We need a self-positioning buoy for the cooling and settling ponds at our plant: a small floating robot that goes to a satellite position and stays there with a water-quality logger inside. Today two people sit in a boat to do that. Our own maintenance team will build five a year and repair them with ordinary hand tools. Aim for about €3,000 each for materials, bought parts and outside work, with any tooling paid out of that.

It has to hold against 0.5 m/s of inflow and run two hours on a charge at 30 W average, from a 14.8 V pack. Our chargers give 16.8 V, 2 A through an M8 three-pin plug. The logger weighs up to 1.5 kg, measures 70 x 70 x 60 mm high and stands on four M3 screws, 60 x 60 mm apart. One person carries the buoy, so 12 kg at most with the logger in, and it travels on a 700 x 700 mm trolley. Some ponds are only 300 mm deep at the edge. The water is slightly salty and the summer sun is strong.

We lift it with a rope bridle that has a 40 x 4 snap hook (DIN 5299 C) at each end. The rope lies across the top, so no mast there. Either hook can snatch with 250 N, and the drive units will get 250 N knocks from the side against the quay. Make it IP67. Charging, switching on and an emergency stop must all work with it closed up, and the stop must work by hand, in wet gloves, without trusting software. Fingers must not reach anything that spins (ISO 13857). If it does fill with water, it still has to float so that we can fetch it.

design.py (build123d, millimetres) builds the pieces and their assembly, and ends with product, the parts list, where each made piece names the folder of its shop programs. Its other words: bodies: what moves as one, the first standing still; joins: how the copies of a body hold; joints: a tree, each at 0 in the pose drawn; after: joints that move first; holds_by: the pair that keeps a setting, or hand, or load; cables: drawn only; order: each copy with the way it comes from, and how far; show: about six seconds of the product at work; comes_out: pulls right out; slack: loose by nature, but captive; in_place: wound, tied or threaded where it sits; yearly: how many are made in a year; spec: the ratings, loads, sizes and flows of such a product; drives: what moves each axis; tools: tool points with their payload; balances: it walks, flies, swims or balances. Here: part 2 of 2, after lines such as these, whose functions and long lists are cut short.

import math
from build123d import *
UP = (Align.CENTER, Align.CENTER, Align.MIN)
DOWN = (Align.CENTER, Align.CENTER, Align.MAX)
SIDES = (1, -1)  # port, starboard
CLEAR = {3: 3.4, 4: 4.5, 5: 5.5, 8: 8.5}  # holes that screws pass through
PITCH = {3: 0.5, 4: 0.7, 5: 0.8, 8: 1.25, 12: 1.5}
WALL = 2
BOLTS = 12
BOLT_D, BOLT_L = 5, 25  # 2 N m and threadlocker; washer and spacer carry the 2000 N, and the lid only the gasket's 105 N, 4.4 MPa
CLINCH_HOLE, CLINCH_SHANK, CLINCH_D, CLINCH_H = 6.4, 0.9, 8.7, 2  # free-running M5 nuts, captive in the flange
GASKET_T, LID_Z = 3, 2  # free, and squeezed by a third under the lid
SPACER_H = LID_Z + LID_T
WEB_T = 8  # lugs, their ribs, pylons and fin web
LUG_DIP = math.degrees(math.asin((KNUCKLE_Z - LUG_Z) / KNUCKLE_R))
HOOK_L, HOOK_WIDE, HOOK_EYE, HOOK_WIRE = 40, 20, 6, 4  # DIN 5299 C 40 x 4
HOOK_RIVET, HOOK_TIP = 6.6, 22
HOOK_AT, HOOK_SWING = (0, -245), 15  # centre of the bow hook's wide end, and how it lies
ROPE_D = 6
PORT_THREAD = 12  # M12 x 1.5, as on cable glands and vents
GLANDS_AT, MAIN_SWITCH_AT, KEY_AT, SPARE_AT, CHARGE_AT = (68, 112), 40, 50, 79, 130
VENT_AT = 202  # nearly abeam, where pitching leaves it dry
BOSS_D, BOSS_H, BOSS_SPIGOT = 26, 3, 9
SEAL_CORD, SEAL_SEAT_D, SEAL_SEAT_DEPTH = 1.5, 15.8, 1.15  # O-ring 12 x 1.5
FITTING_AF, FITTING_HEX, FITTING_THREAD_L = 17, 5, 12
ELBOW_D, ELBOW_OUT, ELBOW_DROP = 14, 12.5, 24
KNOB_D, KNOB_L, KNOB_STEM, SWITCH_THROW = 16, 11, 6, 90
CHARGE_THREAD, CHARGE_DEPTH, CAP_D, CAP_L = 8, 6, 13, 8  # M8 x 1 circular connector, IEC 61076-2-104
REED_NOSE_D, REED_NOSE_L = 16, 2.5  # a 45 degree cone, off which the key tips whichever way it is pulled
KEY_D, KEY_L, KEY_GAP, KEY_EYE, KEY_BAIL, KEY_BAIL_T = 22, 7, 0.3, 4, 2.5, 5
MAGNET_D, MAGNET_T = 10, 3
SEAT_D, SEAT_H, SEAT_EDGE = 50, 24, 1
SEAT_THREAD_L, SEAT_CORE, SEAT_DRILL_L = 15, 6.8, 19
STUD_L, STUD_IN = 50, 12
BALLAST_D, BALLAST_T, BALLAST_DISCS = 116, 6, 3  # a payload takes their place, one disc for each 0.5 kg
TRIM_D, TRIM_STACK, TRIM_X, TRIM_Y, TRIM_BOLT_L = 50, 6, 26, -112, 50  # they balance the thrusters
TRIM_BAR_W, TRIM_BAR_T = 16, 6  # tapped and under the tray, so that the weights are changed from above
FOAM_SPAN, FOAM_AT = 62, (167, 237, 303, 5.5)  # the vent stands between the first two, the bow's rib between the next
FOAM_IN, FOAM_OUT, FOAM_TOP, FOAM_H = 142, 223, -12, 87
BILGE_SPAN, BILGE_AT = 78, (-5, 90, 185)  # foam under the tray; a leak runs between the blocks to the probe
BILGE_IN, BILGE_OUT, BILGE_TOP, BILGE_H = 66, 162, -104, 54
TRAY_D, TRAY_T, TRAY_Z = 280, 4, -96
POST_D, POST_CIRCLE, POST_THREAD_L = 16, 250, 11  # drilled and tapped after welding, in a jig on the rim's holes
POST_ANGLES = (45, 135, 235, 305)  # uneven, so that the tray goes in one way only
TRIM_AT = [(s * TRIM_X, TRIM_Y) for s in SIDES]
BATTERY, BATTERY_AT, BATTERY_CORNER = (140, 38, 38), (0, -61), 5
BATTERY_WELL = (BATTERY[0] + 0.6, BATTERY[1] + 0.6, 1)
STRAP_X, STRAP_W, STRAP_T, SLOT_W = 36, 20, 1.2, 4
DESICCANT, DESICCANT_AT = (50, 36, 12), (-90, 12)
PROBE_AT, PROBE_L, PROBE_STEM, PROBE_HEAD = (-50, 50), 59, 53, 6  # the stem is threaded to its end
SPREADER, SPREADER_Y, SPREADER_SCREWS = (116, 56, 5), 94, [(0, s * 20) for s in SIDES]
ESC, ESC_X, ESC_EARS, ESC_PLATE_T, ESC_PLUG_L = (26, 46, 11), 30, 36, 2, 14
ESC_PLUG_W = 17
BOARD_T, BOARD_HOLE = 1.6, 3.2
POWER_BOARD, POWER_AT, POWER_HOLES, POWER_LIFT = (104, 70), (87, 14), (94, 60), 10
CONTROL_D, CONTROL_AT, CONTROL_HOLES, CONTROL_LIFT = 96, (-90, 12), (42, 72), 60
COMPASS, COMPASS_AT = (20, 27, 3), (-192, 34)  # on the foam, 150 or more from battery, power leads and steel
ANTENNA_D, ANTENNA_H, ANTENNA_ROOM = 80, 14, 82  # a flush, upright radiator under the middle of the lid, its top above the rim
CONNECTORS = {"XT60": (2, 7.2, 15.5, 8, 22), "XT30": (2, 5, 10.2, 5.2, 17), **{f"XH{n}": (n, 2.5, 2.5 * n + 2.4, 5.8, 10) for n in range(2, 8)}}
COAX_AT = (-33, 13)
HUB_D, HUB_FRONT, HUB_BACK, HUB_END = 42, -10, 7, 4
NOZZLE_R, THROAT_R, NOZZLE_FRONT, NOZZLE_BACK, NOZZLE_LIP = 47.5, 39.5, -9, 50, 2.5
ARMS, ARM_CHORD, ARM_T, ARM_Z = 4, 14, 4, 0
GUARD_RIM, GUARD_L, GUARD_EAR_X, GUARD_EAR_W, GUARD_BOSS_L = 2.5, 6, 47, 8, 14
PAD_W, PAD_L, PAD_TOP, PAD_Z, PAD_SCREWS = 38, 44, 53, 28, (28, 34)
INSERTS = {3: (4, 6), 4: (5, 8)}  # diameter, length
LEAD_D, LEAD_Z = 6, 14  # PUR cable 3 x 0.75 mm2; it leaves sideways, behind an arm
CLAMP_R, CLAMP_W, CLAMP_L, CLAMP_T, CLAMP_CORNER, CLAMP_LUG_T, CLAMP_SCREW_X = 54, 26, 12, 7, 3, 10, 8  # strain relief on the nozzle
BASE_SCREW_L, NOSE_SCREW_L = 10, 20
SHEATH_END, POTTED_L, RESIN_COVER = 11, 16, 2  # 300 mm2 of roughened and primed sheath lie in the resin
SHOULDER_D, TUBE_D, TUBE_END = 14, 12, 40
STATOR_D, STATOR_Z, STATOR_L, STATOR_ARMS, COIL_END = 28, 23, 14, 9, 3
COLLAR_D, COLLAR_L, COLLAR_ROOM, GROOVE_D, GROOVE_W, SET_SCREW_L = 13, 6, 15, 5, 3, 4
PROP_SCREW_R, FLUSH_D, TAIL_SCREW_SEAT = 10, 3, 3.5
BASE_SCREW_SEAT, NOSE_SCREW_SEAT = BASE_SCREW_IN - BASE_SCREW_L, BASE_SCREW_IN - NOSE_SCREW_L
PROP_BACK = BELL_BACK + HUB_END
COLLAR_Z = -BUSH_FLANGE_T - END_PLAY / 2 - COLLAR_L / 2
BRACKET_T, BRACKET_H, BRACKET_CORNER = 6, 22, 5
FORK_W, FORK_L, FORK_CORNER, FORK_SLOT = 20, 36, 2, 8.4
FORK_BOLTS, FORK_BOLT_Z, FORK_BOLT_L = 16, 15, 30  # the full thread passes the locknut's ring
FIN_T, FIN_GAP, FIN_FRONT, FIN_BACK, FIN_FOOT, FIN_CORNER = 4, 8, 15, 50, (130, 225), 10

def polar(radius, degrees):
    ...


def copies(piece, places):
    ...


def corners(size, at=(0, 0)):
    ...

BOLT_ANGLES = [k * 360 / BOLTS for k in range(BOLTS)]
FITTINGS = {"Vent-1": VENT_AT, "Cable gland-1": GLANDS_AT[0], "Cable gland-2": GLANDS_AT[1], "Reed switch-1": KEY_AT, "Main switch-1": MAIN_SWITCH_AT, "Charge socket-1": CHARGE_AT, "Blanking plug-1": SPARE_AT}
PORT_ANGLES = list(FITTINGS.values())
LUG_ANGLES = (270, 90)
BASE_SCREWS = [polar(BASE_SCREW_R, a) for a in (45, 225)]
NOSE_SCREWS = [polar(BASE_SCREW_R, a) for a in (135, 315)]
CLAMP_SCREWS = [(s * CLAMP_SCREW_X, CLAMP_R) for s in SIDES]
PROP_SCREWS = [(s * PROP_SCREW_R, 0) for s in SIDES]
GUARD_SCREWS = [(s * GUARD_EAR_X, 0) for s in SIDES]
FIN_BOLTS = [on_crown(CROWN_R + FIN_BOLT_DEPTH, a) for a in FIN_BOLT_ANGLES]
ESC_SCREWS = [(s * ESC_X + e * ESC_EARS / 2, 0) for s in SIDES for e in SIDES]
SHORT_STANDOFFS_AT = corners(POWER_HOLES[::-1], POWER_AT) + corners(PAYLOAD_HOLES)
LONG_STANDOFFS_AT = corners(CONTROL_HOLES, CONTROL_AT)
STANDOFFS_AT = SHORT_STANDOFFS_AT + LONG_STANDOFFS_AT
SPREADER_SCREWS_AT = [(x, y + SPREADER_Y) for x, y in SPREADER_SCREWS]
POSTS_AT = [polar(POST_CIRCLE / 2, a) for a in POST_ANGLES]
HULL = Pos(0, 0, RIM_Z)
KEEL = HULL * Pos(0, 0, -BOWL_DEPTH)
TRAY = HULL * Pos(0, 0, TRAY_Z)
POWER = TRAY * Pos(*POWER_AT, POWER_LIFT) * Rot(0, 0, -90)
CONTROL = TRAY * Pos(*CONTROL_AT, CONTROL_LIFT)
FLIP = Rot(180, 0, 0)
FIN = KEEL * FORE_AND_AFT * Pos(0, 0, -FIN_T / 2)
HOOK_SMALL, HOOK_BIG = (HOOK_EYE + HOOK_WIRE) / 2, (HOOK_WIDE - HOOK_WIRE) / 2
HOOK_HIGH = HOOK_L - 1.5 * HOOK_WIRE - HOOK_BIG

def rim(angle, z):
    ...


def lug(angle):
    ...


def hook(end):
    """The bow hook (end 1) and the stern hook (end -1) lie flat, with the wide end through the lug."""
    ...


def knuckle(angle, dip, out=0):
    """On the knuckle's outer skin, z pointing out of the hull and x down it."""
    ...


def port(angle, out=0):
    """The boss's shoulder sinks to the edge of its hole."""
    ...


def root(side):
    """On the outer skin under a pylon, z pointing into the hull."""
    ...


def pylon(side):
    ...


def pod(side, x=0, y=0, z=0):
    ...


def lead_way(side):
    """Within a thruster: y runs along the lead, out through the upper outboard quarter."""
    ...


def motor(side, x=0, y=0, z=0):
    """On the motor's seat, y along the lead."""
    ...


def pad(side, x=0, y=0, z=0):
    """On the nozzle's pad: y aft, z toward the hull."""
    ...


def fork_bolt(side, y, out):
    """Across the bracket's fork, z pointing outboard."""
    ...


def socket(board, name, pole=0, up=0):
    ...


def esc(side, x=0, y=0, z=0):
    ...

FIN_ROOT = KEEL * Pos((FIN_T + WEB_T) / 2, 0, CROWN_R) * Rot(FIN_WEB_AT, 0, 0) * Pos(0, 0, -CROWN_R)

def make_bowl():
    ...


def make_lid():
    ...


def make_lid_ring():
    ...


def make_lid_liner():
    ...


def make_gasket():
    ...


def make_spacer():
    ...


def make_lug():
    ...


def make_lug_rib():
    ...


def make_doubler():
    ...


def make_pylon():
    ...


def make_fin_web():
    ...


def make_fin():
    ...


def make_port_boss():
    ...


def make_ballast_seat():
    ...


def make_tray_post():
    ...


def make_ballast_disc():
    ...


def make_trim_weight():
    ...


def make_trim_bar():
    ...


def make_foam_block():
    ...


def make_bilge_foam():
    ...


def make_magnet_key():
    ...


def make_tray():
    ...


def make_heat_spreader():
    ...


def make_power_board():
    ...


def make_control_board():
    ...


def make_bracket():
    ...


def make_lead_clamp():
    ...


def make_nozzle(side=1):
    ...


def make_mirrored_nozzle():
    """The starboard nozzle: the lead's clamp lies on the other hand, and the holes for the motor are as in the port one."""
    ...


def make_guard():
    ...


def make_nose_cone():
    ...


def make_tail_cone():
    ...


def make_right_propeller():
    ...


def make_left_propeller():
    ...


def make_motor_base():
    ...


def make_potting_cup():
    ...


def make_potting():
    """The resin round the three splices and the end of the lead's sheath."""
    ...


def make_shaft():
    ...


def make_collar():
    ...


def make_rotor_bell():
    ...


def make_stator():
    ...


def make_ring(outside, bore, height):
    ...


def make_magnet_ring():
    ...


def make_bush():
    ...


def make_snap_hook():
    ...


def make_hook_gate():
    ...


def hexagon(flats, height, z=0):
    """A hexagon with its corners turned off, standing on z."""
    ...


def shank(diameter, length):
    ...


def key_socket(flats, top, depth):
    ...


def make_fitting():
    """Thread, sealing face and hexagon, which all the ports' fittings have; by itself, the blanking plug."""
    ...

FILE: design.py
def make_cable_gland():
    """The elbow swivels on its threaded stem, and points down."""
    outlet = Pos(0, 0, ELBOW_OUT) * Rot(0, 90, 0)
    with BuildPart() as gland:
        add(make_fitting())
        Cylinder(ELBOW_D / 2 - 1, ELBOW_OUT, align=UP)
        with Locations(outlet * Pos(0, 0, -ELBOW_D / 2)):
            Cylinder(ELBOW_D / 2, ELBOW_DROP + ELBOW_D / 2, align=UP)
        rims = gland.edges().filter_by(GeomType.CIRCLE).sort_by(SortBy.RADIUS).filter_by(lambda e: abs(e.radius - ELBOW_D / 2) < 0.01)
        fillet(rims, 3)
        with Locations(outlet):  # dome nut
            add(hexagon(ELBOW_D + 1, 8, ELBOW_DROP - 12))
        with BuildLine(Plane.XZ):  # the cores' way round the corner
            Line((0, -FITTING_THREAD_L), (0, ELBOW_OUT - ELBOW_D / 2))
            RadiusArc((0, ELBOW_OUT - ELBOW_D / 2), (ELBOW_D / 2, ELBOW_OUT), ELBOW_D / 2)
            Line((ELBOW_D / 2, ELBOW_OUT), (ELBOW_DROP, ELBOW_OUT))
        with BuildSketch(Plane.XY.offset(-FITTING_THREAD_L)):
            Circle(LEAD_D / 2)
        sweep(mode=Mode.SUBTRACT)
    return gland.part


def make_vent():
    with BuildPart() as vent:
        Cylinder(FITTING_AF / 2 - 1, FITTING_HEX + 2, align=UP)  # cap over the membrane
        fillet(vent.edges().sort_by(Axis.Z)[-1], 1)
        add(make_fitting())
    return vent.part


def make_reed_switch():
    with BuildPart() as switch:
        add(make_fitting())
        with Locations((0, 0, FITTING_HEX)):
            Cone(REED_NOSE_D / 2, REED_NOSE_D / 2 - REED_NOSE_L, REED_NOSE_L, align=UP)
    return switch.part


def make_switch_case():
    with BuildPart() as case:
        add(make_fitting())
        with Locations((0, 0, FITTING_HEX)):
            Hole(KNOB_STEM / 2, 2 * FITTING_HEX)
    return case.part


def make_switch_lever():
    with BuildPart() as knob:
        Cylinder(KNOB_D / 2, KNOB_L, align=UP)
        fillet(knob.edges().sort_by(Axis.Z)[-1], 2)
        with Locations(*[(0, s * (KNOB_D + KNOB_STEM - 1) / 2, KNOB_L / 3) for s in SIDES]):  # leaves a wing for finger and thumb
            Box(2 * KNOB_D, KNOB_D, KNOB_L, align=UP, mode=Mode.SUBTRACT)
        Cylinder(KNOB_STEM / 2 - 0.03, 2 * FITTING_HEX, align=DOWN)
    return knob.part


def make_charge_socket():
    with BuildPart() as jack:
        add(make_fitting())
        with Locations((0, 0, FITTING_HEX)):
            Hole(CHARGE_THREAD / 2, CHARGE_DEPTH + 1)
    return jack.part


def make_charge_cap():
    with BuildPart() as cap:
        add(hexagon(CAP_D, CAP_L))
        add(shank(CHARGE_THREAD, CHARGE_DEPTH))
    return cap.part


def make_o_ring(bore, cord):
    with BuildPart() as ring:
        Torus((bore + cord) / 2, cord / 2)
    return ring.part


def make_magnet():
    with BuildPart() as magnet:
        Cylinder(MAGNET_D / 2, MAGNET_T, align=UP)
        chamfer(magnet.edges().filter_by(GeomType.CIRCLE), 0.2)
    return magnet.part


def make_pack(size, corner):
    with BuildPart() as pack:
        with BuildSketch():
            RectangleRounded(*size[:2], corner)
        extrude(amount=size[2])
        fillet(pack.edges().group_by(Axis.Z)[-1], 2)
    return pack.part


def make_strap(across, height):
    """A band round something that stands on the tray, and back underneath."""
    with BuildPart() as strap:
        with BuildSketch(Plane.YZ):
            with Locations((0, (height - TRAY_T) / 2)):
                RectangleRounded(across + 2 * STRAP_T, height + TRAY_T + 2 * STRAP_T, STRAP_T + 0.3)
                RectangleRounded(across, height + TRAY_T, 0.3, mode=Mode.SUBTRACT)
        extrude(amount=STRAP_W / 2, both=True)
        with Locations((0, across / 4, height + STRAP_T)):  # the closure
            Box(STRAP_W, across / 3, 1.5 * STRAP_T, align=UP)
    return strap.part


def make_speed_controller():
    with BuildPart() as unit:
        with BuildSketch():
            RectangleRounded(ESC_EARS + 8, ESC[1], 3)
            with Locations(*[(s * ESC_EARS / 2, 0) for s in SIDES]):
                Circle(CLEAR[3] / 2, mode=Mode.SUBTRACT)
        extrude(amount=ESC_PLATE_T)
        add(make_pack(ESC, 3))
        with BuildSketch(Plane.XZ.offset(-ESC[1] / 2)):  # keyed screw-terminal plug, which comes off the lead for the gland
            with Locations((0, ESC[2] / 2)):
                RectangleRounded(ESC_PLUG_W, ESC[2] - 1, 1)
        extrude(amount=-ESC_PLUG_L)
    return unit.part


def make_connector(kind):
    length, width, height = CONNECTORS[kind][2:]
    with BuildPart() as pair:
        with BuildSketch() as outline:
            Rectangle(length, width)
            chamfer(outline.vertices().group_by(Axis.X)[0], width / 4)  # the key
        extrude(amount=0.65 * height)
        Box(length - 2, width - 1.4, height, align=UP)  # the plug
    return pair.part


def make_leak_probe():
    with BuildPart() as probe:
        add(hexagon(13, PROBE_HEAD))
        add(shank(8, PROBE_STEM))
        with Locations(*[(s * 2, 0) for s in SIDES]):  # two electrodes
            Cylinder(0.75, PROBE_L, align=DOWN)
    return probe.part


def make_antenna():
    with BuildPart() as puck:
        Cylinder(ANTENNA_D / 2, ANTENNA_H, align=DOWN)
        fillet(puck.edges().sort_by(Axis.Z)[0], 2)
    return puck.part


def make_compass():
    with BuildPart() as module:
        with BuildSketch():
            RectangleRounded(*COMPASS[:2], 2)
        extrude(amount=COMPASS[2])
    return module.part


# ---------------------------------------------------------------- standard parts


def make_hexagon_bolt(d, length):
    with BuildPart() as bolt:
        add(hexagon(*{5: (8, 3.5)}[d]))
        add(shank(d, length))
    return bolt.part


def make_cap_screw(d, length):
    head, key = {3: (5.5, 2.5), 4: (7, 3)}[d]
    with BuildPart() as screw:
        Cylinder(head / 2, d, align=UP)
        chamfer(screw.edges().sort_by(Axis.Z)[-1], d / 10)
        add(shank(d, length))
        add(key_socket(key, d, 0.55 * d), mode=Mode.SUBTRACT)
    return screw.part


def make_button_screw(d, length):
    head, height, key = {4: (7.6, 2.2, 2.5)}[d]
    with BuildPart() as screw:
        Cylinder(head / 2, height, align=UP)
        fillet(screw.edges().sort_by(Axis.Z)[-1], 0.85 * height)
        add(shank(d, length))
        add(key_socket(key, height, 0.6 * height), mode=Mode.SUBTRACT)
    return screw.part


def make_set_screw():
    with BuildPart() as screw:
        add(shank(3, SET_SCREW_L))
        add(key_socket(1.5, 0, 1.2), mode=Mode.SUBTRACT)
    return screw.part


def make_nut(d, flats, height, insert=0):
    with BuildPart() as nut:
        add(hexagon(flats, height))
        if insert:
            with Locations((0, 0, height)):
                Cone(0.47 * flats, 0.4 * flats, insert, align=UP)
        Hole(d / 2)
    return nut.part


def make_locknut(d):
    return make_nut(d, *{4: (7, 3.2, 1.8), 5: (8, 4.7, 1.5), 8: (13, 6.8, 2.4)}[d])


def make_clinch_nut():
    with BuildPart() as nut:
        Cylinder(CLINCH_D / 2, CLINCH_H, align=UP)
        Cylinder(CLINCH_HOLE / 2, CLINCH_SHANK, align=DOWN)
        Hole(BOLT_D / 2)
    return nut.part


WASHERS = {4: (9, 4.3, 0.8), 5: (10, 5.3, 1), 8: (16, 8.4, 1.6)}
WASHER_T = {d: size[2] for d, size in WASHERS.items()}


def make_washer(d):
    return make_ring(*WASHERS[d])


def make_insert(d):
    with BuildPart() as insert:
        Cylinder(INSERTS[d][0] / 2, INSERTS[d][1], align=DOWN)
        Hole(d / 2)
    return insert.part


def make_standoff(length):
    with BuildPart() as standoff:
        add(hexagon(5.5, length))
        with Locations((0, 0, length), FLIP):
            Hole(3 / 2, min(length, 10))
    return standoff.part


# ---------------------------------------------------------------- assembly

SEAT_TOP = KEEL * Pos(0, 0, SEAT_H)
BALLAST_TOP = SEAT_TOP * Pos(0, 0, BALLAST_DISCS * BALLAST_T)
KNOB = port(MAIN_SWITCH_AT, BOSS_H + FITTING_HEX)
KEY = port(KEY_AT, BOSS_H + FITTING_HEX + KEY_GAP)
FORK_BOLTS_AT = [(s, e * FORK_BOLTS / 2) for s in SIDES for e in SIDES]
ESC_SCREWS_AT = [(x, y + SPREADER_Y) for x, y in ESC_SCREWS]

if __name__ == "__main__":
    assembly = Compound(children=[
        HULL * make_bowl(),  # Bowl-1
        HULL * Pos(0, 0, LID_Z) * make_lid(),  # Lid-1
        HULL * make_gasket(),  # Gasket-1
        HULL * Pos(0, 0, LID_Z) * FLIP * make_lid_ring(),  # Lid ring-1
        HULL * Pos(0, 0, LID_Z) * FLIP * make_lid_liner(),  # Lid liner-1
        *copies(make_spacer(), [rim(a, 0) for a in BOLT_ANGLES]),  # Spacer
        *copies(make_washer(BOLT_D), [rim(a, SPACER_H) for a in BOLT_ANGLES]),  # Rim washer
        *copies(make_hexagon_bolt(BOLT_D, BOLT_L), [rim(a, SPACER_H + WASHER_T[BOLT_D]) for a in BOLT_ANGLES]),  # Rim bolt
        *copies(make_clinch_nut(), [rim(a, -WALL) * FLIP for a in BOLT_ANGLES]),  # Rim nut
        *copies(make_lug(), [lug(a) for a in LUG_ANGLES]),  # Lug
        *copies(make_lug_rib(), [lug(a) for a in LUG_ANGLES]),  # Lug rib
        *copies(make_snap_hook(), [hook(end) for end in SIDES]),  # Snap hook
        *copies(make_hook_gate(), [hook(end) for end in SIDES]),  # Hook gate
        *copies(make_port_boss(), [port(a) for a in PORT_ANGLES]),  # Port boss
        *copies(make_o_ring(PORT_THREAD, SEAL_CORD), [port(a, BOSS_H - SEAL_SEAT_DEPTH / 2) for a in PORT_ANGLES]),  # Port seal
        *copies(make_cable_gland(), [port(a, BOSS_H) for a in GLANDS_AT]),  # Cable gland
        port(VENT_AT, BOSS_H) * make_vent(),  # Vent-1
        port(KEY_AT, BOSS_H) * make_reed_switch(),  # Reed switch-1
        KEY * make_magnet_key(),  # Magnet key-1
        KEY * Pos(0, 0, REED_NOSE_L - KEY_GAP) * make_magnet(),  # Key magnet-1
        port(MAIN_SWITCH_AT, BOSS_H) * make_switch_case(),  # Main switch-1
        KNOB * make_switch_lever(),  # Switch lever-1
        port(CHARGE_AT, BOSS_H) * make_charge_socket(),  # Charge socket-1
        port(CHARGE_AT, BOSS_H + FITTING_HEX) * make_charge_cap(),  # Charge cap-1
        port(SPARE_AT, BOSS_H) * make_fitting(),  # Blanking plug-1
        KEEL * make_ballast_seat(),  # Ballast seat-1
        SEAT_TOP * Pos(0, 0, STUD_L - STUD_IN) * shank(8, STUD_L),  # Ballast stud-1
        *copies(make_ballast_disc(), [SEAT_TOP * Pos(0, 0, k * BALLAST_T) for k in range(BALLAST_DISCS)]),  # Ballast disc
        BALLAST_TOP * make_washer(8),  # Ballast washer-1
        BALLAST_TOP * Pos(0, 0, WASHER_T[8]) * make_locknut(8),  # Ballast nut-1
        *copies(make_foam_block(), [HULL * Rot(0, 0, a) * Pos(0, 0, FOAM_TOP) for a in FOAM_AT]),  # Foam block
        *copies(make_bilge_foam(), [HULL * Rot(0, 0, a) * Pos(0, 0, BILGE_TOP) for a in BILGE_AT]),  # Bilge foam
        HULL * Pos(0, 0, LID_Z) * make_antenna(),  # Antenna-1
        HULL * Pos(*COMPASS_AT, FOAM_TOP) * make_compass(),  # Compass-1
        *copies(make_tray_post(), [TRAY * Rot(0, 0, a) * Pos(POST_CIRCLE / 2, 0, -TRAY_T) for a in POST_ANGLES]),  # Tray post
        TRAY * make_tray(),  # Tray-1
        *copies(make_washer(4), [TRAY * Pos(*at) for at in POSTS_AT]),  # Tray washer
        *copies(make_button_screw(4, 12), [TRAY * Pos(*at, WASHER_T[4]) for at in POSTS_AT]),  # Tray screw
        *copies(make_trim_weight(), [TRAY * Pos(*at, k * BALLAST_T) for k in range(TRIM_STACK) for at in TRIM_AT]),  # Trim weight
        TRAY * Pos(0, TRIM_Y, -TRAY_T - TRIM_BAR_T) * make_trim_bar(),  # Trim bar-1
        *copies(make_washer(5), [TRAY * Pos(*at, TRIM_STACK * BALLAST_T) for at in TRIM_AT]),  # Trim washer
        *copies(make_hexagon_bolt(5, TRIM_BOLT_L), [TRAY * Pos(*at, TRIM_STACK * BALLAST_T + WASHER_T[5]) for at in TRIM_AT]),  # Trim bolt
        TRAY * Pos(*BATTERY_AT, -BATTERY_WELL[2]) * make_pack(BATTERY, BATTERY_CORNER),  # Battery-1
        *copies(make_strap(BATTERY[1], BATTERY[2] - BATTERY_WELL[2]), [TRAY * Pos(*BATTERY_AT) * Pos(s * STRAP_X, 0) for s in SIDES]),  # Battery strap
        TRAY * Pos(*DESICCANT_AT) * make_pack(DESICCANT, 4),  # Desiccant-1
        TRAY * Pos(*DESICCANT_AT) * make_strap(*DESICCANT[1:]),  # Desiccant strap-1
        TRAY * Pos(*PROBE_AT) * make_leak_probe(),  # Leak probe-1
        TRAY * Pos(*PROBE_AT, -TRAY_T) * FLIP * make_nut(8, 13, 4),  # Probe nut-1
        TRAY * Pos(0, SPREADER_Y) * make_heat_spreader(),  # Heat spreader-1
        *copies(make_speed_controller(), [esc(s) for s in SIDES]),  # Speed controller
        *copies(make_cap_screw(3, 6), [TRAY * Pos(*at, SPREADER[2] + ESC_PLATE_T) for at in ESC_SCREWS_AT]),  # Controller screw
        *copies(make_cap_screw(3, 8), [TRAY * Pos(*at, -TRAY_T) * FLIP for at in SPREADER_SCREWS_AT]),  # Spreader screw
        *copies(make_standoff(POWER_LIFT), [TRAY * Pos(*at) for at in SHORT_STANDOFFS_AT]),  # Short standoff
        *copies(make_standoff(CONTROL_LIFT), [TRAY * Pos(*at) for at in LONG_STANDOFFS_AT]),  # Long standoff
        *copies(make_cap_screw(3, 8), [TRAY * Pos(*at, -TRAY_T) * FLIP for at in STANDOFFS_AT]),  # Standoff screw
        POWER * make_power_board(),  # Power board-1
        CONTROL * make_control_board(),  # Control board-1
        *copies(make_cap_screw(3, 6), [board * Pos(*at, BOARD_T) for board, holes in ((POWER, POWER_HOLES), (CONTROL, CONTROL_HOLES)) for at in corners(holes)]),  # Board screw
        socket(POWER, "battery") * make_connector("XT60"),  # Supply connector-1
        *copies(make_connector("XT30"), [socket(POWER, "port"), socket(POWER, "starboard")]),  # Drive connector
        *copies(make_connector("XH7"), [socket(POWER, "link"), socket(CONTROL, "link")]),  # Link connector
        *copies(make_connector("XH3"), [socket(CONTROL, "port"), socket(CONTROL, "starboard"), socket(POWER, "switch")]),  # Signal connector
        *copies(make_connector("XH2"), [socket(POWER, "key"), socket(CONTROL, "probe")]),  # Sensor connector
        socket(POWER, "charge") * make_connector("XH5"),  # Charge connector-1
        socket(CONTROL, "compass") * make_connector("XH4"),  # Compass connector-1
        socket(CONTROL, "payload") * make_connector("XH6"),  # Payload connector-1
        FIN * Pos(0, 0, FIN_T) * make_fin_web(),  # Fin web-1
        FIN * make_fin(),  # Fin-1
        *copies(make_hexagon_bolt(5, 25), [FIN * Pos(*at, FIN_T + WEB_T + WASHER_T[5]) for at in FIN_BOLTS]),  # Fin bolt
        *copies(make_washer(5), [FIN * Pos(*at, FIN_T + WEB_T) for at in FIN_BOLTS]),  # Isolating washer
        *copies(make_washer(5), [FIN * Pos(*at) * FLIP for at in FIN_BOLTS]),  # Fin washer
        *copies(make_locknut(5), [FIN * Pos(*at, -WASHER_T[5]) * FLIP for at in FIN_BOLTS]),  # Fin nut
        *copies(make_doubler(), [root(s) for s in SIDES]),  # Doubler
        *copies(make_pylon(), [pylon(s) for s in SIDES]),  # Pylon
        *copies(make_bracket(), [pad(s) for s in SIDES]),  # Bracket
        *copies(make_washer(4), [fork_bolt(s, y, out) for s, y in FORK_BOLTS_AT for out in (FORK_W / 2, -FORK_W / 2 - WASHER_T[4])]),  # Pylon washer
        *copies(make_cap_screw(4, FORK_BOLT_L), [fork_bolt(s, y, FORK_W / 2 + WASHER_T[4]) for s, y in FORK_BOLTS_AT]),  # Pylon screw
        *copies(make_locknut(4), [fork_bolt(s, y, -FORK_W / 2 - WASHER_T[4]) * FLIP for s, y in FORK_BOLTS_AT]),  # Pylon nut
        *copies(make_button_screw(4, 12), [pad(s, *at, BRACKET_T) for s in SIDES for at in corners(PAD_SCREWS)]),  # Pad screw
        *copies(make_insert(4), [pad(s, *at) for s in SIDES for at in corners(PAD_SCREWS)]),  # Pad insert
        pod(1) * make_nozzle(),  # Nozzle-1
        pod(-1) * make_mirrored_nozzle(),  # Mirrored nozzle-1
        *copies(make_nose_cone(), [pod(s, z=HUB_FRONT) * Rot(0, 180, 0) for s in SIDES]),  # Nose cone
        *copies(make_cap_screw(3, NOSE_SCREW_L), [pod(s, *at, NOSE_SCREW_SEAT) * FLIP for s in SIDES for at in NOSE_SCREWS]),  # Nose screw
        *copies(make_motor_base(), [motor(s) for s in SIDES]),  # Motor base
        *copies(make_potting_cup(), [motor(s) for s in SIDES]),  # Potting cup
        *copies(make_potting(), [motor(s) for s in SIDES]),  # Potting
        *copies(make_cap_screw(3, BASE_SCREW_L), [pod(s, *at, BASE_SCREW_SEAT) * FLIP for s in SIDES for at in BASE_SCREWS]),  # Base screw
        *copies(make_bush(), [place for s in SIDES for place in (pod(s) * FLIP, pod(s, z=TUBE_END))]),  # Bush
        *copies(make_stator(), [pod(s, z=STATOR_Z) for s in SIDES]),  # Stator
        *copies(make_magnet_ring(), [pod(s, z=STATOR_Z) for s in SIDES]),  # Magnet ring
        *copies(make_rotor_bell(), [pod(s) for s in SIDES]),  # Rotor bell
        *copies(make_shaft(), [pod(s) for s in SIDES]),  # Shaft
        *copies(make_collar(), [pod(s, z=COLLAR_Z) for s in SIDES]),  # Collar
        *copies(make_set_screw(), [pod(s, GROOVE_D / 2 + SET_SCREW_L, 0, COLLAR_Z) * Rot(0, 90, 0) for s in SIDES]),  # Collar screw
        pod(1) * make_right_propeller(),  # Right propeller-1
        pod(-1) * make_left_propeller(),  # Left propeller-1
        *copies(make_tail_cone(), [pod(s, z=PROP_BACK) for s in SIDES]),  # Tail cone
        *copies(make_cap_screw(3, 12), [pod(s, *at, PROP_BACK + TAIL_SCREW_SEAT) for s in SIDES for at in PROP_SCREWS]),  # Propeller screw
        *copies(make_insert(3), [pod(s, *at, NOZZLE_BACK) for s in SIDES for at in GUARD_SCREWS]),  # Guard insert
        *copies(make_guard(), [pod(s, z=NOZZLE_BACK) for s in SIDES]),  # Guard
        *copies(make_cap_screw(3, 12), [pod(s, *at, NOZZLE_BACK + GUARD_L) for s in SIDES for at in GUARD_SCREWS]),  # Guard screw
        *copies(make_insert(3), [motor(s, *at, LEAD_Z) for s in SIDES for at in CLAMP_SCREWS]),  # Clamp insert
        *copies(make_lead_clamp(), [motor(s, z=LEAD_Z) for s in SIDES]),  # Lead clamp
        *copies(make_cap_screw(3, 12), [motor(s, *at, LEAD_Z + CLAMP_T) for s in SIDES for at in CLAMP_SCREWS]),  # Clamp screw
    ])


# ---------------------------------------------------------------- product


def at(place, *point):
    return list((place * Pos(*point or (0, 0, 0))).position)


def way(place, *direction):
    return list(Vector(at(place, *direction or (0, 0, 1))) - Vector(at(place)))


def names(piece, *numbers):
    return [f"{piece}-{n}" for n in numbers]


def every(piece, count):
    return names(piece, *range(1, count + 1))


def share(piece, each, thruster):
    """The copies of a piece that belong to thruster 1 or 2."""
    return every(piece, 2 * each)[(thruster - 1) * each : thruster * each]


def put(what, direction, travel):
    return {"put": [what] if isinstance(what, str) else what, "from": list(direction), "travel": travel}


def made(folder, material, finish, **more):
    return {"folder": folder, "material": material, "finish": finish, **more}


def bought(name, material, finish, grams, **more):
    return {"bought": name, "material": material, "finish": finish, "grams": grams, **more}


def stainless(name, finish="stainless steel"):
    return {"bought": name, "material": "stainless steel 316", "finish": finish}


def thread(male, d, start, end, pitch=None):
    return {"male": male, "d": d, "pitch": pitch or PITCH[d], "from": [0, 0, start], "to": [0, 0, end]}


def run(d, finish, *points):
    """A cable through points, each a place, a point in it and the direction there."""
    return {"d": d, "finish": finish, "through": [["hull", at(place, *point), way(place, *direction)] for place, point, direction in points]}


def arch(d, finish, start, end, sag=0):
    """A lead that rises from one plug and comes down on another."""
    a, b = start.position, end.position
    across = Vector(b.X - a.X, b.Y - a.Y, 0)
    top = Vector((a.X + b.X) / 2, (a.Y + b.Y) / 2, max(a.Z, b.Z) + max(across.length / 2 - sag, 4 * d))
    return run(d, finish, (start, (0, 0, 0), Z), (Pos(top), (0, 0, 0), across.normalized()), (end, (0, 0, 0), NZ))


def rope(points):
    """A rope that lies smoothly through points of the hull."""
    points = [Vector(p) for p in points]
    ahead = [(points[min(k + 1, len(points) - 1)] - p).normalized() + (p - points[max(k - 1, 0)]).normalized() if 0 < k < len(points) - 1 else points[k + 1] - p if k == 0 else p - points[k - 1] for k, p in enumerate(points)]
    return run(ROPE_D, "#d6c5a3 rope", *[(HULL, p, d.normalized()) for p, d in zip(points, ahead)])


def hitch(centre, along, start, turns):
    """The turns of a knot round the rope that runs through centre."""
    frame, steps = Plane(origin=centre, x_dir=(1, 0, 0), z_dir=along), round(6 * turns)
    return [frame.from_local_coords((*polar(0.7 * ROPE_D, start + 60 * k), 0.8 * ROPE_D * (k - steps / 2) / 6)) for k in range(steps + 1)]


def bight(end):
    """The rope's turn round the narrow end of a hook: down through the eye, and up outside."""
    bend = HOOK_WIRE / 2 + ROPE_D / 2 + 0.6
    return [(HULL.inverse() * hook(end) * Pos(-0.3, -end * y, z - HOOK_WIRE / 2)).position for z, y in ((bend, 7), *[polar(bend, -45 * k) for k in range(5)])]

def thruster_lead(side, gland):
    """From the potting straight out through the nozzle and its clamp, and up into the elbow."""
    out = pod(side) * lead_way(side)
    clamp, mouth = out * Pos(0, CLAMP_R + CLAMP_L / 2, 0), port(gland, BOSS_H) * Pos(ELBOW_DROP, 0, ELBOW_OUT)
    span = mouth.position - clamp.position
    ends = Vector(way(clamp, *Y)) + Vector(way(mouth, *NX))
    lean = 2 * ends.project_to_line(span) - ends  # between its two bends
    return run(
        LEAD_D, "black plastic",
        (out, (0, SHEATH_END, 0), Y),
        (clamp, (0, 0, 0), Y),
        (Pos(clamp.position), span / 2, lean.normalized()),
        (mouth, (0, 0, 0), NX),
        (port(gland, BOSS_H), (ELBOW_D / 2, 0, ELBOW_OUT), NX),
        (port(gland, BOSS_H), (0, 0, ELBOW_OUT - ELBOW_D / 2), NZ),
        (port(gland, BOSS_H), (0, 0, -FITTING_THREAD_L - 2), NZ),
        (HULL, (side * 55, 172, -50), (-side * 0.3, -0.25, -0.9)),
        (esc(side), (0, ESC[1] / 2 + ESC_PLUG_L, ESC[2] / 2), NY),
    )


def port_lead(angle, name, over):
    """From a fitting's stem over a point of the hull, and down on its plug on the power board."""
    stem, plug = port(angle, BOSS_H - FITTING_THREAD_L), socket(POWER, name, 0, 1)
    along = plug.position - stem.position
    return run(3, "grey plastic", (stem, (0, 0, 0), NZ), (HULL, over, Vector(along.X, along.Y).normalized()), (plug, (0, 0, 0), NZ))


def thruster_steps(n, side):
    aft, fore, up = way(pod(side)), way(pod(side), *NZ), way(pad(side))
    propeller = "Right propeller-1" if side > 0 else "Left propeller-1"
    return [
        {"group": f"rotor {n}", "steps": [{"put": [f"Rotor bell-{n}"]}, put(f"Shaft-{n}", fore, 40), put(f"Magnet ring-{n}", fore, 40)]},
        {"group": f"motor {n}", "steps": [
            {"put": [f"Motor base-{n}"]},
            put(share("Bush", 2, n)[0], fore, 10),
            put(share("Bush", 2, n)[1], aft, 10),
            put(f"Potting cup-{n}", aft, 40),
            put(f"Stator-{n}", aft, 25),
            {"put": [f"Potting-{n}"], "in_place": "poured"},
            put(f"@rotor {n}", aft, 55),
            put(f"Collar-{n}", fore, 12),
            put(f"Collar screw-{n}", way(pod(side), 1, 0, 0), 15),
        ]},
        {"group": f"thruster {n}", "steps": [
            {"put": [NOZZLES[n]]},
            put(share("Pad insert", 4, n), up, 12),
            put(share("Guard insert", 2, n), aft, 10),
            put(share("Clamp insert", 2, n), aft, 10),
            put(f"@motor {n}", aft, 65),
            put(share("Base screw", 2, n), fore, 20),
            put(f"Lead clamp-{n}", aft, 40),
            put(share("Clamp screw", 2, n), aft, 45),
            put(f"Nose cone-{n}", fore, 10),
            put(share("Nose screw", 2, n), fore, 45),
            put(propeller, aft, 40),
            put(f"Tail cone-{n}", aft, 10),
            put(share("Propeller screw", 2, n), aft, 35),
            put(f"Guard-{n}", aft, 35),
            put(share("Guard screw", 2, n), aft, 20),
            put(f"Bracket-{n}", up, 10),
            put(share("Pad screw", 4, n), up, 30),
        ]},
        put(f"@thruster {n}", way(pad(side), *NZ), 30),
        put(share("Pylon washer", 4, n)[::2], way(fork_bolt(side, 0, 0)), 10),
        put(share("Pylon screw", 2, n), way(fork_bolt(side, 0, 0)), FORK_BOLT_L + 5),
        put(share("Pylon washer", 4, n)[1::2], way(fork_bolt(side, 0, 0), *NZ), 15),
        put(share("Pylon nut", 2, n), way(fork_bolt(side, 0, 0), *NZ), 15),
    ]


def hook_step(n, end):
    """The hook's tip goes into the eye, and the hook is swung round until the lug lies in its wide end."""
    turn = {"at": at(hook(end), HOOK_SMALL - HOOK_BIG, 0, HOOK_HIGH), "axis": [0, 0, end], "angle": 180 - HOOK_SWING}
    return {"put": [f"Snap hook-{n}", f"Hook gate-{n}"], "turn": turn, "path": [[-9, 0, 0], [0, -end * 30, 0]]}


Z, NZ, X, NX, Y, NY = (0, 0, 1), (0, 0, -1), (1, 0, 0), (-1, 0, 0), (0, 1, 0), (0, -1, 0)
HULL_FINISH, PRINTED = "#0e1210 gloss paint", "black plastic"
MOTOR = "frameless brushless outrunner motor 2814, 12 poles, N35H magnets, 250 KV, 14.8 V 6 A, epoxy coated, runs flooded"
SNAP_HOOK = "snap hook DIN 5299 C 40 x 4, black stainless, 45 kg"
MAIN_SWITCH = "sealed rotary switch M12 x 1.5, on-off, SPST, with detents, 5 A 24 V DC, IP68"
PORT_MALE = thread(True, PORT_THREAD, 0, -FITTING_THREAD_L)
POWER_PLUGS = ["Supply connector-1", *every("Drive connector", 2), "Link connector-1", "Signal connector-3", "Sensor connector-1", "Charge connector-1"]
CONTROL_PLUGS = [*every("Signal connector", 2), "Link connector-2", "Sensor connector-2", "Compass connector-1", "Payload connector-1"]
THRUSTERS = {1: ("port", 1), 2: ("starboard", -1)}
NOZZLES = {1: "Nozzle-1", 2: "Mirrored nozzle-1"}
HOOKS = {1: ("bow", 1), 2: ("stern", -1)}
BOW_KNOT, HOIST_KNOT, STERN_KNOT = (0, -236, 22), (0, 86, 70), (-9, 255, -24)

product = {
    "name": "Round self-positioning buoy",
    "yearly": 5,
    "balances": True,  # it floats: surge and yaw come from the two propellers, and are no joints
    "pieces": {
        "Bowl": made("bowl", "aluminium 5052-H32", HULL_FINISH),
        "Lid": made("lid", "PVC", "#aeacab plastic"),
        "Lid ring": made("lid_ring", "PVC", "#aeacab plastic"),
        "Lid liner": made("lid_liner", "foam", "#d9cf8c foam"),  # closed-cell polyethylene
        "Gasket": made("gasket", "foam", "dark grey foam"),  # soft closed-cell EPDM; it and the O-rings are drawn unsqueezed
        "Spacer": made("spacer", "aluminium 6061-T6", "aluminium"),
        "Lug": made("lug", "aluminium 5052-H32", HULL_FINISH),
        "Lug rib": made("lug_rib", "aluminium 5052-H32", HULL_FINISH),
        "Pylon": made("pylon", "aluminium 5052-H32", HULL_FINISH),
        "Doubler": made("doubler", "aluminium 5052-H32", HULL_FINISH),
        "Fin web": made("fin_web", "aluminium 5052-H32", HULL_FINISH),
        "Fin": made("fin", "PVC", "dark grey plastic"),
        "Port boss": made("port_boss", "aluminium 6061-T6", HULL_FINISH),
        "Ballast seat": made("ballast_seat", "aluminium 6061-T6", HULL_FINISH, threads=[thread(False, 8, SEAT_H, SEAT_H - SEAT_THREAD_L)]),
        "Tray post": made("tray_post", "aluminium 6061-T6", HULL_FINISH),
        "Ballast disc": made("ballast_disc", "mild steel S235", "zinc steel"),
        "Trim weight": made("trim_weight", "mild steel S235", "zinc steel"),
        "Trim bar": made("trim_bar", "aluminium 5052-H32", "aluminium"),
        "Foam block": made("foam_block", "foam", "#d9cf8c foam"),  # rigid and closed-cell
        "Bilge foam": made("bilge_foam", "foam", "#d9cf8c foam"),
        "Magnet key": made("magnet_key", "PA12", "red plastic"),
        "Tray": made("tray", "PVC", "#aeacab plastic"),
        "Heat spreader": made("heat_spreader", "aluminium 5052-H32", "aluminium"),
        "Power board": made("power_board", "FR4", "green"),
        "Control board": made("control_board", "FR4", "green"),
        "Bracket": made("bracket", "acetal (POM)", "black plastic"),
        "Nozzle": made("nozzle", "PA12", PRINTED),
        "Mirrored nozzle": made("mirrored_nozzle", "PA12", PRINTED),
        "Lead clamp": made("lead_clamp", "PA12", PRINTED),
        "Guard": made("guard", "PA12", PRINTED),
        "Nose cone": made("nose_cone", "PA12", PRINTED),
        "Tail cone": made("tail_cone", "PA12", PRINTED),
        "Right propeller": made("right_propeller", "PA12", PRINTED),
        "Left propeller": made("left_propeller", "PA12", PRINTED),
        "Motor base": made("motor_base", "stainless steel 316", "stainless steel"),  # of one metal with its screws and shaft, so the wet threads make no cell
        "Potting cup": made("potting_cup", "PA12", PRINTED),
        "Potting": bought("marine epoxy potting resin, two-part", "epoxy resin", "black plastic", 6.7),
        "Shaft": made("shaft", "stainless steel 316", "stainless steel"),
        "Collar": made("collar", "stainless steel 316", "stainless steel"),
        "Rotor bell": made("rotor_bell", "stainless steel 430", "black paint"),  # magnetic, and sealed in epoxy inside and out
        "Stator": bought(MOTOR, "laminated silicon steel and copper", "copper", 48),
        "Magnet ring": bought(MOTOR, "neodymium, epoxy coated", "black", 20),
        "Bush": bought("flanged plain bush 6 x 8 x 6, flange 12, bore E10 once pressed into H7, for running in water", "acetal (POM) with solid lubricant", "dark grey plastic", 0.28),
        "Snap hook": bought(SNAP_HOOK, "stainless steel 316", "blackened steel", 7),
        "Hook gate": bought(SNAP_HOOK, "stainless steel 316", "blackened steel", 2),
        # The ports' fittings are nylon, so they make no cell with the bosses' bare threads
        "Cable gland": bought("nylon swivel elbow cable gland M12 x 1.5, long thread, 17 across flats, cable 3.5 to 7 mm, IP68", "PA6", "black plastic", 8, threads=[PORT_MALE]),
        "Vent": bought("pressure-equalising membrane vent M12 x 1.5, nylon, 17 across flats, IP68", "PA6", "black plastic", 3, threads=[PORT_MALE]),
        "Reed switch": bought("reed switch M12 x 1.5 for a magnetic kill key, normally open, 0.5 A, with a stainless keeper in its conical nose, IP68", "PA6", "black plastic", 6, threads=[PORT_MALE]),
        "Main switch": bought(MAIN_SWITCH, "PA6", "black plastic", 6, threads=[PORT_MALE]),
        "Switch lever": bought(MAIN_SWITCH, "PA6", "black plastic", 2),
        "Charge socket": bought("circular connector M8 A, 3 pins, panel, front mount M12 x 1.5, nylon body, 60 V, 3 A, IP68", "PA6", "black plastic", 5, threads=[PORT_MALE, thread(False, CHARGE_THREAD, FITTING_HEX, FITTING_HEX - CHARGE_DEPTH - 1, 1)]),
        "Charge cap": bought("sealing screw cap M8 x 1 for a circular connector, with its seal, IP68", "PA6", "black plastic", 1.5, threads=[thread(True, CHARGE_THREAD, 0, -CHARGE_DEPTH, 1)]),
        "Blanking plug": bought("nylon blanking plug M12 x 1.5, 17 across flats, IP68", "PA6", "black plastic", 3, threads=[PORT_MALE]),  # gives way to a gland for a payload's probe
        "Port seal": {"bought": "ORING 12x1.5", "material": "rubber NBR"},
        "Key magnet": {"bought": "MAGNET 10x3"},
        "Battery": bought("lithium-ion battery pack 4S2P 14.8 V 5.2 Ah, 20 A, with protection board and thermistor", "lithium-ion cells in a hard case", "blue plastic", 420),
        "Battery strap": bought("hook-and-loop strap 20 x 250", "nylon webbing", "black fabric", 5, flexible=True),
        "Desiccant": bought("silica gel desiccant bag 20 g", "silica gel in fabric", "white fabric", 20),
        "Desiccant strap": bought("hook-and-loop strap 20 x 150", "nylon webbing", "black fabric", 3, flexible=True),
        "Leak probe": bought("leak sensor with two electrodes, M8 stem, 3.3 V", "PP", "white plastic", 5, threads=[thread(True, 8, 0, -PROBE_STEM)]),
        "Speed controller": bought("brushless motor speed controller 20 A, 14.8 V, reversible, sensorless, phase current limit set to 6 A, on an aluminium base, with a 3-pole 5.08 mm terminal plug, 12 A", "aluminium and FR4", "blue plastic", 32),
        "Antenna": bought("self-adhesive under-lid antenna 868 MHz, top-loaded monopole on its own ground plane, vertically polarised, with 500 mm U.FL lead", "ABS and FR4", "black plastic", 35),
        "Compass": bought("compass and gyro module BNO055, 3.3 V, I2C, coated, with lead", "FR4", "blue plastic", 3),
        "Supply connector": bought("XT60 connector, board socket with its plug, 30 A", "PA6 and brass", "yellow plastic", 7),
        "Drive connector": bought("XT30 connector, board socket with its plug, 15 A", "PA6 and brass", "yellow plastic", 2),
        "Link connector": bought("JST XH connector, 7 poles, board socket with its plug, 3 A", "PA6 and brass", "white plastic", 1.1),
        "Payload connector": bought("JST XH connector, 6 poles, board socket with its plug, 3 A", "PA6 and brass", "white plastic", 1),
        "Charge connector": bought("JST XH connector, 5 poles, board socket with its plug, 3 A", "PA6 and brass", "white plastic", 0.8),
        "Compass connector": bought("JST XH connector, 4 poles, board socket with its plug, 3 A", "PA6 and brass", "white plastic", 0.7),
        "Signal connector": bought("JST XH connector, 3 poles, board socket with its plug, 3 A", "PA6 and brass", "white plastic", 0.5),
        "Sensor connector": bought("JST XH connector, 2 poles, board socket with its plug, 3 A", "PA6 and brass", "white plastic", 0.4),
        "Short standoff": bought("brass pillar M3 x 10, tapped through", "brass", "brass", 1.8, threads=[thread(False, 3, 0, POWER_LIFT)]),
        "Long standoff": bought("brass pillar M3 x 60, tapped at both ends", "brass", "brass", 12, threads=[thread(False, 3, 0, 10), thread(False, 3, CONTROL_LIFT, CONTROL_LIFT - 10)]),
        "Rim bolt": stainless(f"ISO4017 M{BOLT_D}x{BOLT_L}", "blackened steel"),
        "Rim washer": stainless(f"ISO7089 M{BOLT_D}", "blackened steel"),
        "Rim nut": stainless(f"CLINCH M{BOLT_D}", "blackened steel"),
        "Ballast stud": stainless(f"ROD M8x{STUD_L}"),
        "Ballast washer": stainless("ISO7089 M8"),
        "Ballast nut": stainless("ISO7040 M8"),
        "Tray washer": stainless("ISO7089 M4"),
        "Tray screw": stainless("ISO7380 M4x12"),
        "Trim bolt": stainless(f"ISO4017 M5x{TRIM_BOLT_L}"),
        "Trim washer": stainless("ISO7089 M5"),
        "Probe nut": stainless("ISO4035 M8"),
        "Controller screw": stainless("ISO4762 M3x6"),
        "Spreader screw": stainless("ISO4762 M3x8"),
        "Standoff screw": stainless("ISO4762 M3x8"),
        "Board screw": stainless("ISO4762 M3x6"),
        "Fin bolt": stainless("ISO4017 M5x25"),
        "Fin washer": stainless("ISO7089 M5"),
        "Isolating washer": {"bought": "NYLON M5"},
        "Fin nut": stainless("ISO7040 M5"),
        "Pylon washer": stainless("ISO7089 M4"),
        "Pylon screw": stainless(f"ISO4762 M4x{FORK_BOLT_L}"),
        "Pylon nut": stainless("ISO10511 M4"),
        "Pad screw": stainless("ISO7380 M4x12"),
        "Pad insert": {"bought": "INSERT M4x8"},
        "Guard insert": {"bought": "INSERT M3x6"},
        "Clamp insert": {"bought": "INSERT M3x6"},
        # The rim bolts, the M3 screws of the thrusters, the trim bolts and the ballast stud go in with threadlocker
        "Guard screw": stainless("ISO4762 M3x12"),
        "Clamp screw": stainless("ISO4762 M3x12"),
        "Nose screw": stainless(f"ISO4762 M3x{NOSE_SCREW_L}"),
        "Base screw": stainless(f"ISO4762 M3x{BASE_SCREW_L}"),
        "Collar screw": stainless(f"ISO4026 M3x{SET_SCREW_L}"),
        "Propeller screw": stainless("ISO4762 M3x12"),
    },
    "bodies": {
        "hull": ["Bowl-1"],
        **{f"{name} rotor": [f"{piece}-{n}" for piece in ("Shaft", "Rotor bell", "Magnet ring", "Collar", "Collar screw", "Tail cone")] + share("Propeller screw", 2, n) + ["Right propeller-1" if side > 0 else "Left propeller-1"] for n, (name, side) in THRUSTERS.items()},
        "key": ["Magnet key-1", "Key magnet-1"],
        "switch lever": ["Switch lever-1"],
        **{f"{name} hook": [f"Snap hook-{n}"] for n, (name, end) in HOOKS.items()},
        **{f"{name} gate": [f"Hook gate-{n}"] for n, (name, end) in HOOKS.items()},
    },
    "joins": [
        # TIG fillet welds, before the hull is coated; all that passes through the skin is welded watertight all round, and its tabs are plug welded inside
        *[[copy, "Bowl-1", "weld"] for copy in ["Ballast seat-1", "Fin web-1", *every("Tray post", 4), *every("Lug", 2), *every("Lug rib", 2), *every("Doubler", 2), *every("Port boss", len(FITTINGS))]],
        *[[f"{a}-{n}", f"{b}-{n}", "weld"] for n in (1, 2) for a, b in (("Pylon", "Doubler"), ("Lug rib", "Lug"))],
        *[[copy, "Bowl-1", "press"] for copy in every("Rim nut", BOLTS)],  # clinched after coating; the holes are drilled after welding, and masked with the spacers' seats
        *[[copy, "Bowl-1", "glue"] for copy in [*every("Foam block", 4), *every("Bilge foam", 3)]],
        ["Gasket-1", "Bowl-1", "glue"],  # self-adhesive; its holes grip the spacers
        ["Lid ring-1", "Lid-1", "glue"],  # PVC solvent cement
        ["Lid liner-1", "Lid-1", "glue"],
        ["Trim bar-1", "Tray-1", "glue"],
        ["Antenna-1", "Lid-1", "glue"],
        ["Compass-1", "Foam block-1", "glue"],
        ["Key magnet-1", "Magnet key-1", "glue"],
        # The straps close by hook and loop
        *[[strap, "Battery-1", "tie"] for strap in every("Battery strap", 2)],
        *[[strap, "Tray-1", "tie"] for strap in [*every("Battery strap", 2), "Desiccant strap-1"]],
        ["Desiccant strap-1", "Desiccant-1", "tie"],
        # Only the sockets are soldered; each is drawn as one with its plug, which pulls out
        *[[copy, "Power board-1", "solder"] for copy in POWER_PLUGS],
        *[[copy, "Control board-1", "solder"] for copy in CONTROL_PLUGS],
        *[[bush, f"Motor base-{n}", "press"] for n in THRUSTERS for bush in share("Bush", 2, n)],
        *[[insert, NOZZLES[n], "press"] for n in THRUSTERS for insert in share("Pad insert", 4, n) + share("Guard insert", 2, n) + share("Clamp insert", 2, n)],  # knurled and heat-set
        *[[f"{a}-{n}", f"{b}-{n}", how] for n in THRUSTERS for a, b, how in (("Stator", "Motor base", "glue"), ("Potting cup", "Motor base", "glue"), ("Potting", "Motor base", "glue"), ("Potting", "Potting cup", "glue"), ("Magnet ring", "Rotor bell", "glue"), ("Shaft", "Rotor bell", "press"))],
    ],
    "joints": [
        *[{"name": f"{name} propeller", "type": "hinge", "on": "hull", "moves": f"{name} rotor", "at": at(pod(side)), "axis": way(pod(side))} for name, side in THRUSTERS.values()],
        # The key's magnet holds it on the switch's keeper with about 8 N
        {"name": "key", "type": "slide", "on": "hull", "moves": "key", "at": at(KEY), "axis": way(KEY), "range": [0, 25], "comes_out": True, "holds_by": ["Key magnet-1", "Reed switch-1"]},
        {"name": "main switch", "type": "hinge", "on": "hull", "moves": "switch lever", "at": at(KNOB), "axis": way(KNOB), "range": [0, SWITCH_THROW], "holds_by": ["Main switch-1", "Switch lever-1"]},
        *[{"name": f"{name} hook", "type": "hinge", "on": "hull", "moves": f"{name} hook", "at": at(hook(end), HOOK_SMALL - HOOK_BIG, 0, HOOK_HIGH), "axis": [0, 0, end], "range": [0, 90], "slack": True} for name, end in HOOKS.values()],
        # A spring inside the gate shuts it against the hook's tip
        *[{"name": f"{name} gate", "type": "hinge", "on": f"{name} hook", "moves": f"{name} gate", "at": at(hook(end), HOOK_SMALL, 0, HOOK_RIVET), "axis": way(hook(end), 0, -1, 0), "range": [0, 30], "after": {f"{name} hook": 60}, "holds_by": [f"Snap hook-{n}", f"Hook gate-{n}"]} for n, (name, end) in HOOKS.items()],
    ],
    # Direct drive at 0.038 N m an ampere, cooled by the water: 0.13 N m gives 10 N of thrust at 2500 rpm, 0.19 N m gives 15 N at 3000
    "drives": [{"joint": f"{name} propeller", "by": [f"Stator-{n}", f"Magnet ring-{n}"], "rated": 0.15, "peak": 0.2, "speed": 18000, "brake": False} for n, (name, side) in THRUSTERS.items()],
    "tools": [{"on": "Tray-1", "at": at(TRAY, 0, 0, POWER_LIFT), "payload_kg": 1.5}],
    # Battery rail, 14.8 V, 12 A: battery > XT60 > 15 A fuse > shunt, on 2.5 mm2 leads.
    # Charging, 16.8 V, 2 A, lid shut: capped socket > 3 A fuse > diode, which keeps the socket's pins dead > battery.
    # Drive rail, 14.8 V, 2 x 6 A: relay > soft-start MOSFETs > a 7.5 A fuse for each drive > XT30 > speed controller (limited to 6 A) > terminal plug > 3 x 0.75 mm2 lead > gland > stator.
    # Logic rail, 5 V, 3 A: 2 A fuse > main switch in the hull's side > step-down converter > link cable > control board, which makes 3.3 V for controller, radio, satellite receiver and compass.
    # Stop circuit: the main switch and the key's reed switch feed both the relay's coil and the MOSFETs' gates, so either cuts the drives twice over.
    # The controller drops the relay on a leak, a stop command or its watchdog, and won't arm on a welded contact; without its radio link it goes on holding station.
    # Signals: a three-core lead to each speed controller, two cores from the leak probe, four from the compass, coax to the antenna, and a spare socket for the payload;
    # current, voltage, enable, key and relay contact in the link cable.
    "cables": [
        *[thruster_lead(side, gland) for side, gland in zip(SIDES, GLANDS_AT)],
        *[arch(3, colour, TRAY * Pos(*BATTERY_AT, BATTERY[2] - BATTERY_WELL[2]) * Pos(BATTERY[0] / 2 - 10 + pole * 2, -pole * 3), socket(POWER, "battery", pole, 1)) for pole, colour in ((1, "red plastic"), (-1, "black plastic"))],
        *[arch(2.4, colour, socket(POWER, name, pole, 1), esc(side, pole * 2.5, -16 + 6 * side, ESC[2]), 30) for name, side in THRUSTERS.values() for pole, colour in ((1, "red plastic"), (-1, "black plastic"))],
        *[run(2, "white plastic", (socket(CONTROL, name, 0, 1), (0, 0, 0), Z), (HULL, (-46, 42 + 4 * side, -16 - 3 * side), (0.5, 0.85, 0)), (esc(side), (-8, -6, ESC[2]), NZ)) for name, side in THRUSTERS.values()],
        run(3, "grey plastic", (socket(CONTROL, "link", 0, 1), (0, 0, 0), Z), (HULL, (-46, 16, -15), Y), (HULL, (-44, 36, -28), (0.1, 0.8, -0.6)), (HULL, (-10, 54, -40), X), (HULL, (58, 58, -52), X), (socket(POWER, "link", 0, 1), (0, 0, 0), NZ)),
        arch(2, "white plastic", socket(CONTROL, "probe", 0, 1), TRAY * Pos(*PROBE_AT, PROBE_HEAD), 10),
        port_lead(KEY_AT, "key", (74, 70, -40)),
        port_lead(MAIN_SWITCH_AT, "switch", (90, 74, -30)),
        run(3, "grey plastic", (port(CHARGE_AT), (0, 0, BOSS_H - FITTING_THREAD_L), NZ), (HULL, (-60, 122, -28), (0.9, -0.4, 0)), (HULL, (50, 66, -26), (0.4, -0.9, 0)), (HULL, (66, 0, -38), NY), (socket(POWER, "charge", 0, 1), (0, 0, 0), NZ)),
        run(2.5, "grey plastic", (socket(CONTROL, "compass", 0, 1), (0, 0, 0), Z), (HULL, (-120, 46, -13), NX), (HULL, (-138, 42, FOAM_TOP + 1.5), NX), (HULL, (COMPASS_AT[0] + COMPASS[0] / 2, COMPASS_AT[1], FOAM_TOP + 1.5), NX)),
        # The antenna's lead lies in a loop, so that the lid can be lifted to unplug it
        run(1.2, "black plastic", (CONTROL, (*COAX_AT, BOARD_T + 2), NX), (HULL, (-132, 10, -24), NY), (HULL, (-100, -70, -20), (0.6, -0.8, 0)), (HULL, (0, -125, -20), X), (HULL, (55, -80, -18), Y), (HULL, (10, -32, LID_Z - ANTENNA_H - 0.6), (-0.7, 0.7, 0))),
        # Lanyard: from the key's bail along the side to the stern lug, so that a pulled key isn't lost
        {"d": 2, "finish": "red rope", "through": [["key", at(KEY, 0, 0, KEY_L + KEY_EYE / 2), way(KEY, *Y)], *run(2, "", *[(HULL * Rot(0, 0, a), point, toward) for a, point, toward in ((57, (238, 0, -45), (-0.3, 0.8, -0.5)), (68, (224, 0, -52), Y), (80, (223, 0, -58), Y), (88.75, (224, 0, -55), (0.2, 0.7, 0.7)))])["through"]]},
        rope([(110, -240, -13), (70, -246, -6), (42, -249, 3), (18, -246, 11), (8, -242, 17), *hitch(BOW_KNOT, (0, 0.8, 0.6), 0, 2), (0, -238, 14), (-5, -248, 9), (-9, -254, -2), (-14, -252, -20), *bight(1), (-23, -255, -22), (-14, -254, 2), (-5, -244, 17), BOW_KNOT, (0, -226, 27), (0, -200, 30), (0, -144, 32), (0, -81, 41), (0, -46, 45), (0, 12, 44), (0, 54, 49), (0, 76, 61), HOIST_KNOT, (0, 98, 67), (0, 114, 59), (0, 171, 35), (0, 214, 14), (6, 230, 10), (10, 245, 11), (6, 255, 2), STERN_KNOT, *bight(-1), (-25, 256, -34), *hitch(STERN_KNOT, (0.5, 0, 0.9), 180, 2)]),
        # Hoisting line, hitched to the bridle
        rope([*hitch(HOIST_KNOT, (0, 1, 0.3), 90, 2), (3, 88, 86), (10, 85, 115), (20, 83, 153)]),
    ],
    "order": [
        {"put": ["Bowl-1"]},
        put("Ballast seat-1", Z, 200),
        put(every("Tray post", 4), Z, 160),
        *[put(f"Lug-{n}", way(knuckle(a, LUG_DIP)), 40) for n, a in enumerate(LUG_ANGLES, 1)],
        *[put(f"Lug rib-{n}", way(knuckle(a, LUG_DIP), *NZ), 40) for n, a in enumerate(LUG_ANGLES, 1)],
        *[put(f"Port boss-{n}", way(port(a)), 40) for n, a in enumerate(PORT_ANGLES, 1)],
        *[put(f"{piece}-{n}", way(root(side), *NZ), 40) for n, (name, side) in THRUSTERS.items() for piece in ("Doubler", "Pylon")],
        put("Fin web-1", way(FIN_ROOT, *NZ), 40),
        *[{"put": [f"Rim nut-{n}"], "path": [[0, 0, -5], [*polar(50, a), 0]]} for n, a in enumerate(BOLT_ANGLES, 1)],
        *[put(copy, way(port(a)), 40) for n, (fitting, a) in enumerate(FITTINGS.items(), 1) for copy in (f"Port seal-{n}", [fitting, "Switch lever-1"] if a == MAIN_SWITCH_AT else fitting)],
        put("Charge cap-1", way(port(CHARGE_AT)), 20),
        *[put(copy, Z, 180) for copy in ["Ballast stud-1", *every("Ballast disc", BALLAST_DISCS), "Ballast washer-1", "Ballast nut-1"]],
        put(every("Bilge foam", 3), Z, 170),
        put(every("Foam block", 4), Z, 110),
        put("Compass-1", Z, 20),
        {"group": "power board", "steps": [{"put": ["Power board-1"]}, put(POWER_PLUGS, Z, 10)]},
        {"group": "control board", "steps": [{"put": ["Control board-1"]}, put(CONTROL_PLUGS, Z, 10)]},
        {"group": "tray", "steps": [
            {"put": ["Tray-1"]},
            put("Leak probe-1", Z, 70),
            put("Probe nut-1", NZ, 65),
            put("Desiccant-1", Z, 20),
            {"put": ["Desiccant strap-1"], "in_place": "threaded"},
            put([*every("Short standoff", 8), *every("Long standoff", 4)], Z, 20),
            put(every("Standoff screw", 12), NZ, 15),
            put("Heat spreader-1", Z, 20),
            put(every("Spreader screw", 2), NZ, 15),
            put(every("Speed controller", 2), Z, 20),
            put(every("Controller screw", 4), Z, 25),
            put("@power board", Z, 70),
            put("@control board", Z, 20),
            put(every("Board screw", 8), Z, 70),
            put("Trim bar-1", NZ, 15),
            put("Battery-1", Z, 90),
            {"put": every("Battery strap", 2), "in_place": "threaded"},
        ]},
        put("@tray", Z, 170),
        put(every("Tray washer", 4), Z, 120),
        put(every("Tray screw", 4), Z, 120),
        *[put(names("Trim weight", 2 * k + 1, 2 * k + 2), Z, 110) for k in range(TRIM_STACK)],
        put(every("Trim washer", 2), Z, 110),
        put(every("Trim bolt", 2), Z, 120),
        put("Fin-1", NZ, 100),
        put(every("Isolating washer", 3), X, 15),
        put(every("Fin bolt", 3), X, 30),
        put(every("Fin washer", 3), NX, 15),
        put(every("Fin nut", 3), NX, 15),
        *[step for n, (name, side) in THRUSTERS.items() for step in thruster_steps(n, side)],
        put("Gasket-1", Z, 20),
        put(every("Spacer", BOLTS), Z, 20),
        {"group": "lid", "steps": [{"put": ["Lid-1"]}, put(["Lid ring-1", "Lid liner-1", "Antenna-1"], NZ, 20)]},
        put("@lid", Z, 30),
        put(every("Rim washer", BOLTS), Z, 10),
        put(every("Rim bolt", BOLTS), Z, 35),
        *[hook_step(n, end) for n, (name, end) in HOOKS.items()],  # the gate is pressed open on the way in
        {"group": "key", "steps": [{"put": ["Magnet key-1"]}, put("Key magnet-1", way(KEY, *NZ), 20)]},
        put("@key", way(KEY), 25),
    ],
    "show": [
        {"move": {"port propeller": -1440, "starboard propeller": 1440}, "seconds": 2, "steady": True},
        {"move": {"port propeller": -2520, "starboard propeller": 360}, "seconds": 1.5, "steady": True},
        {"move": {"port propeller": -1800, "starboard propeller": -360}, "seconds": 1.5, "steady": True},
        {"move": {"key": 25}, "seconds": 0.5},
        {"move": {"main switch": SWITCH_THROW}, "seconds": 0.5},
        {"move": {"key": 0, "main switch": 0}, "seconds": 0.5},
    ],
    "spec": {
        "grams": 8300,
        "volts": 14.8,
        "watts": 30,  # on average while holding station; 150 at full thrust
        "run_hours": 2,
        "ip": 67,
        "loads": [  # three times its weight: a snatch on a lug, a knock on a nozzle's side
            *[{"on": f"Lug-{n}", "newtons": 250, "way": [0, 0, 1], "at": at(lug(a), 0, 0, WEB_T / 2)} for n, a in enumerate(LUG_ANGLES, 1)],
            {"on": "Nozzle-1", "newtons": 250, "way": way(pod(1), *X), "at": at(pod(1), -NOZZLE_R, 0, ARM_Z)},
        ],
    },
}
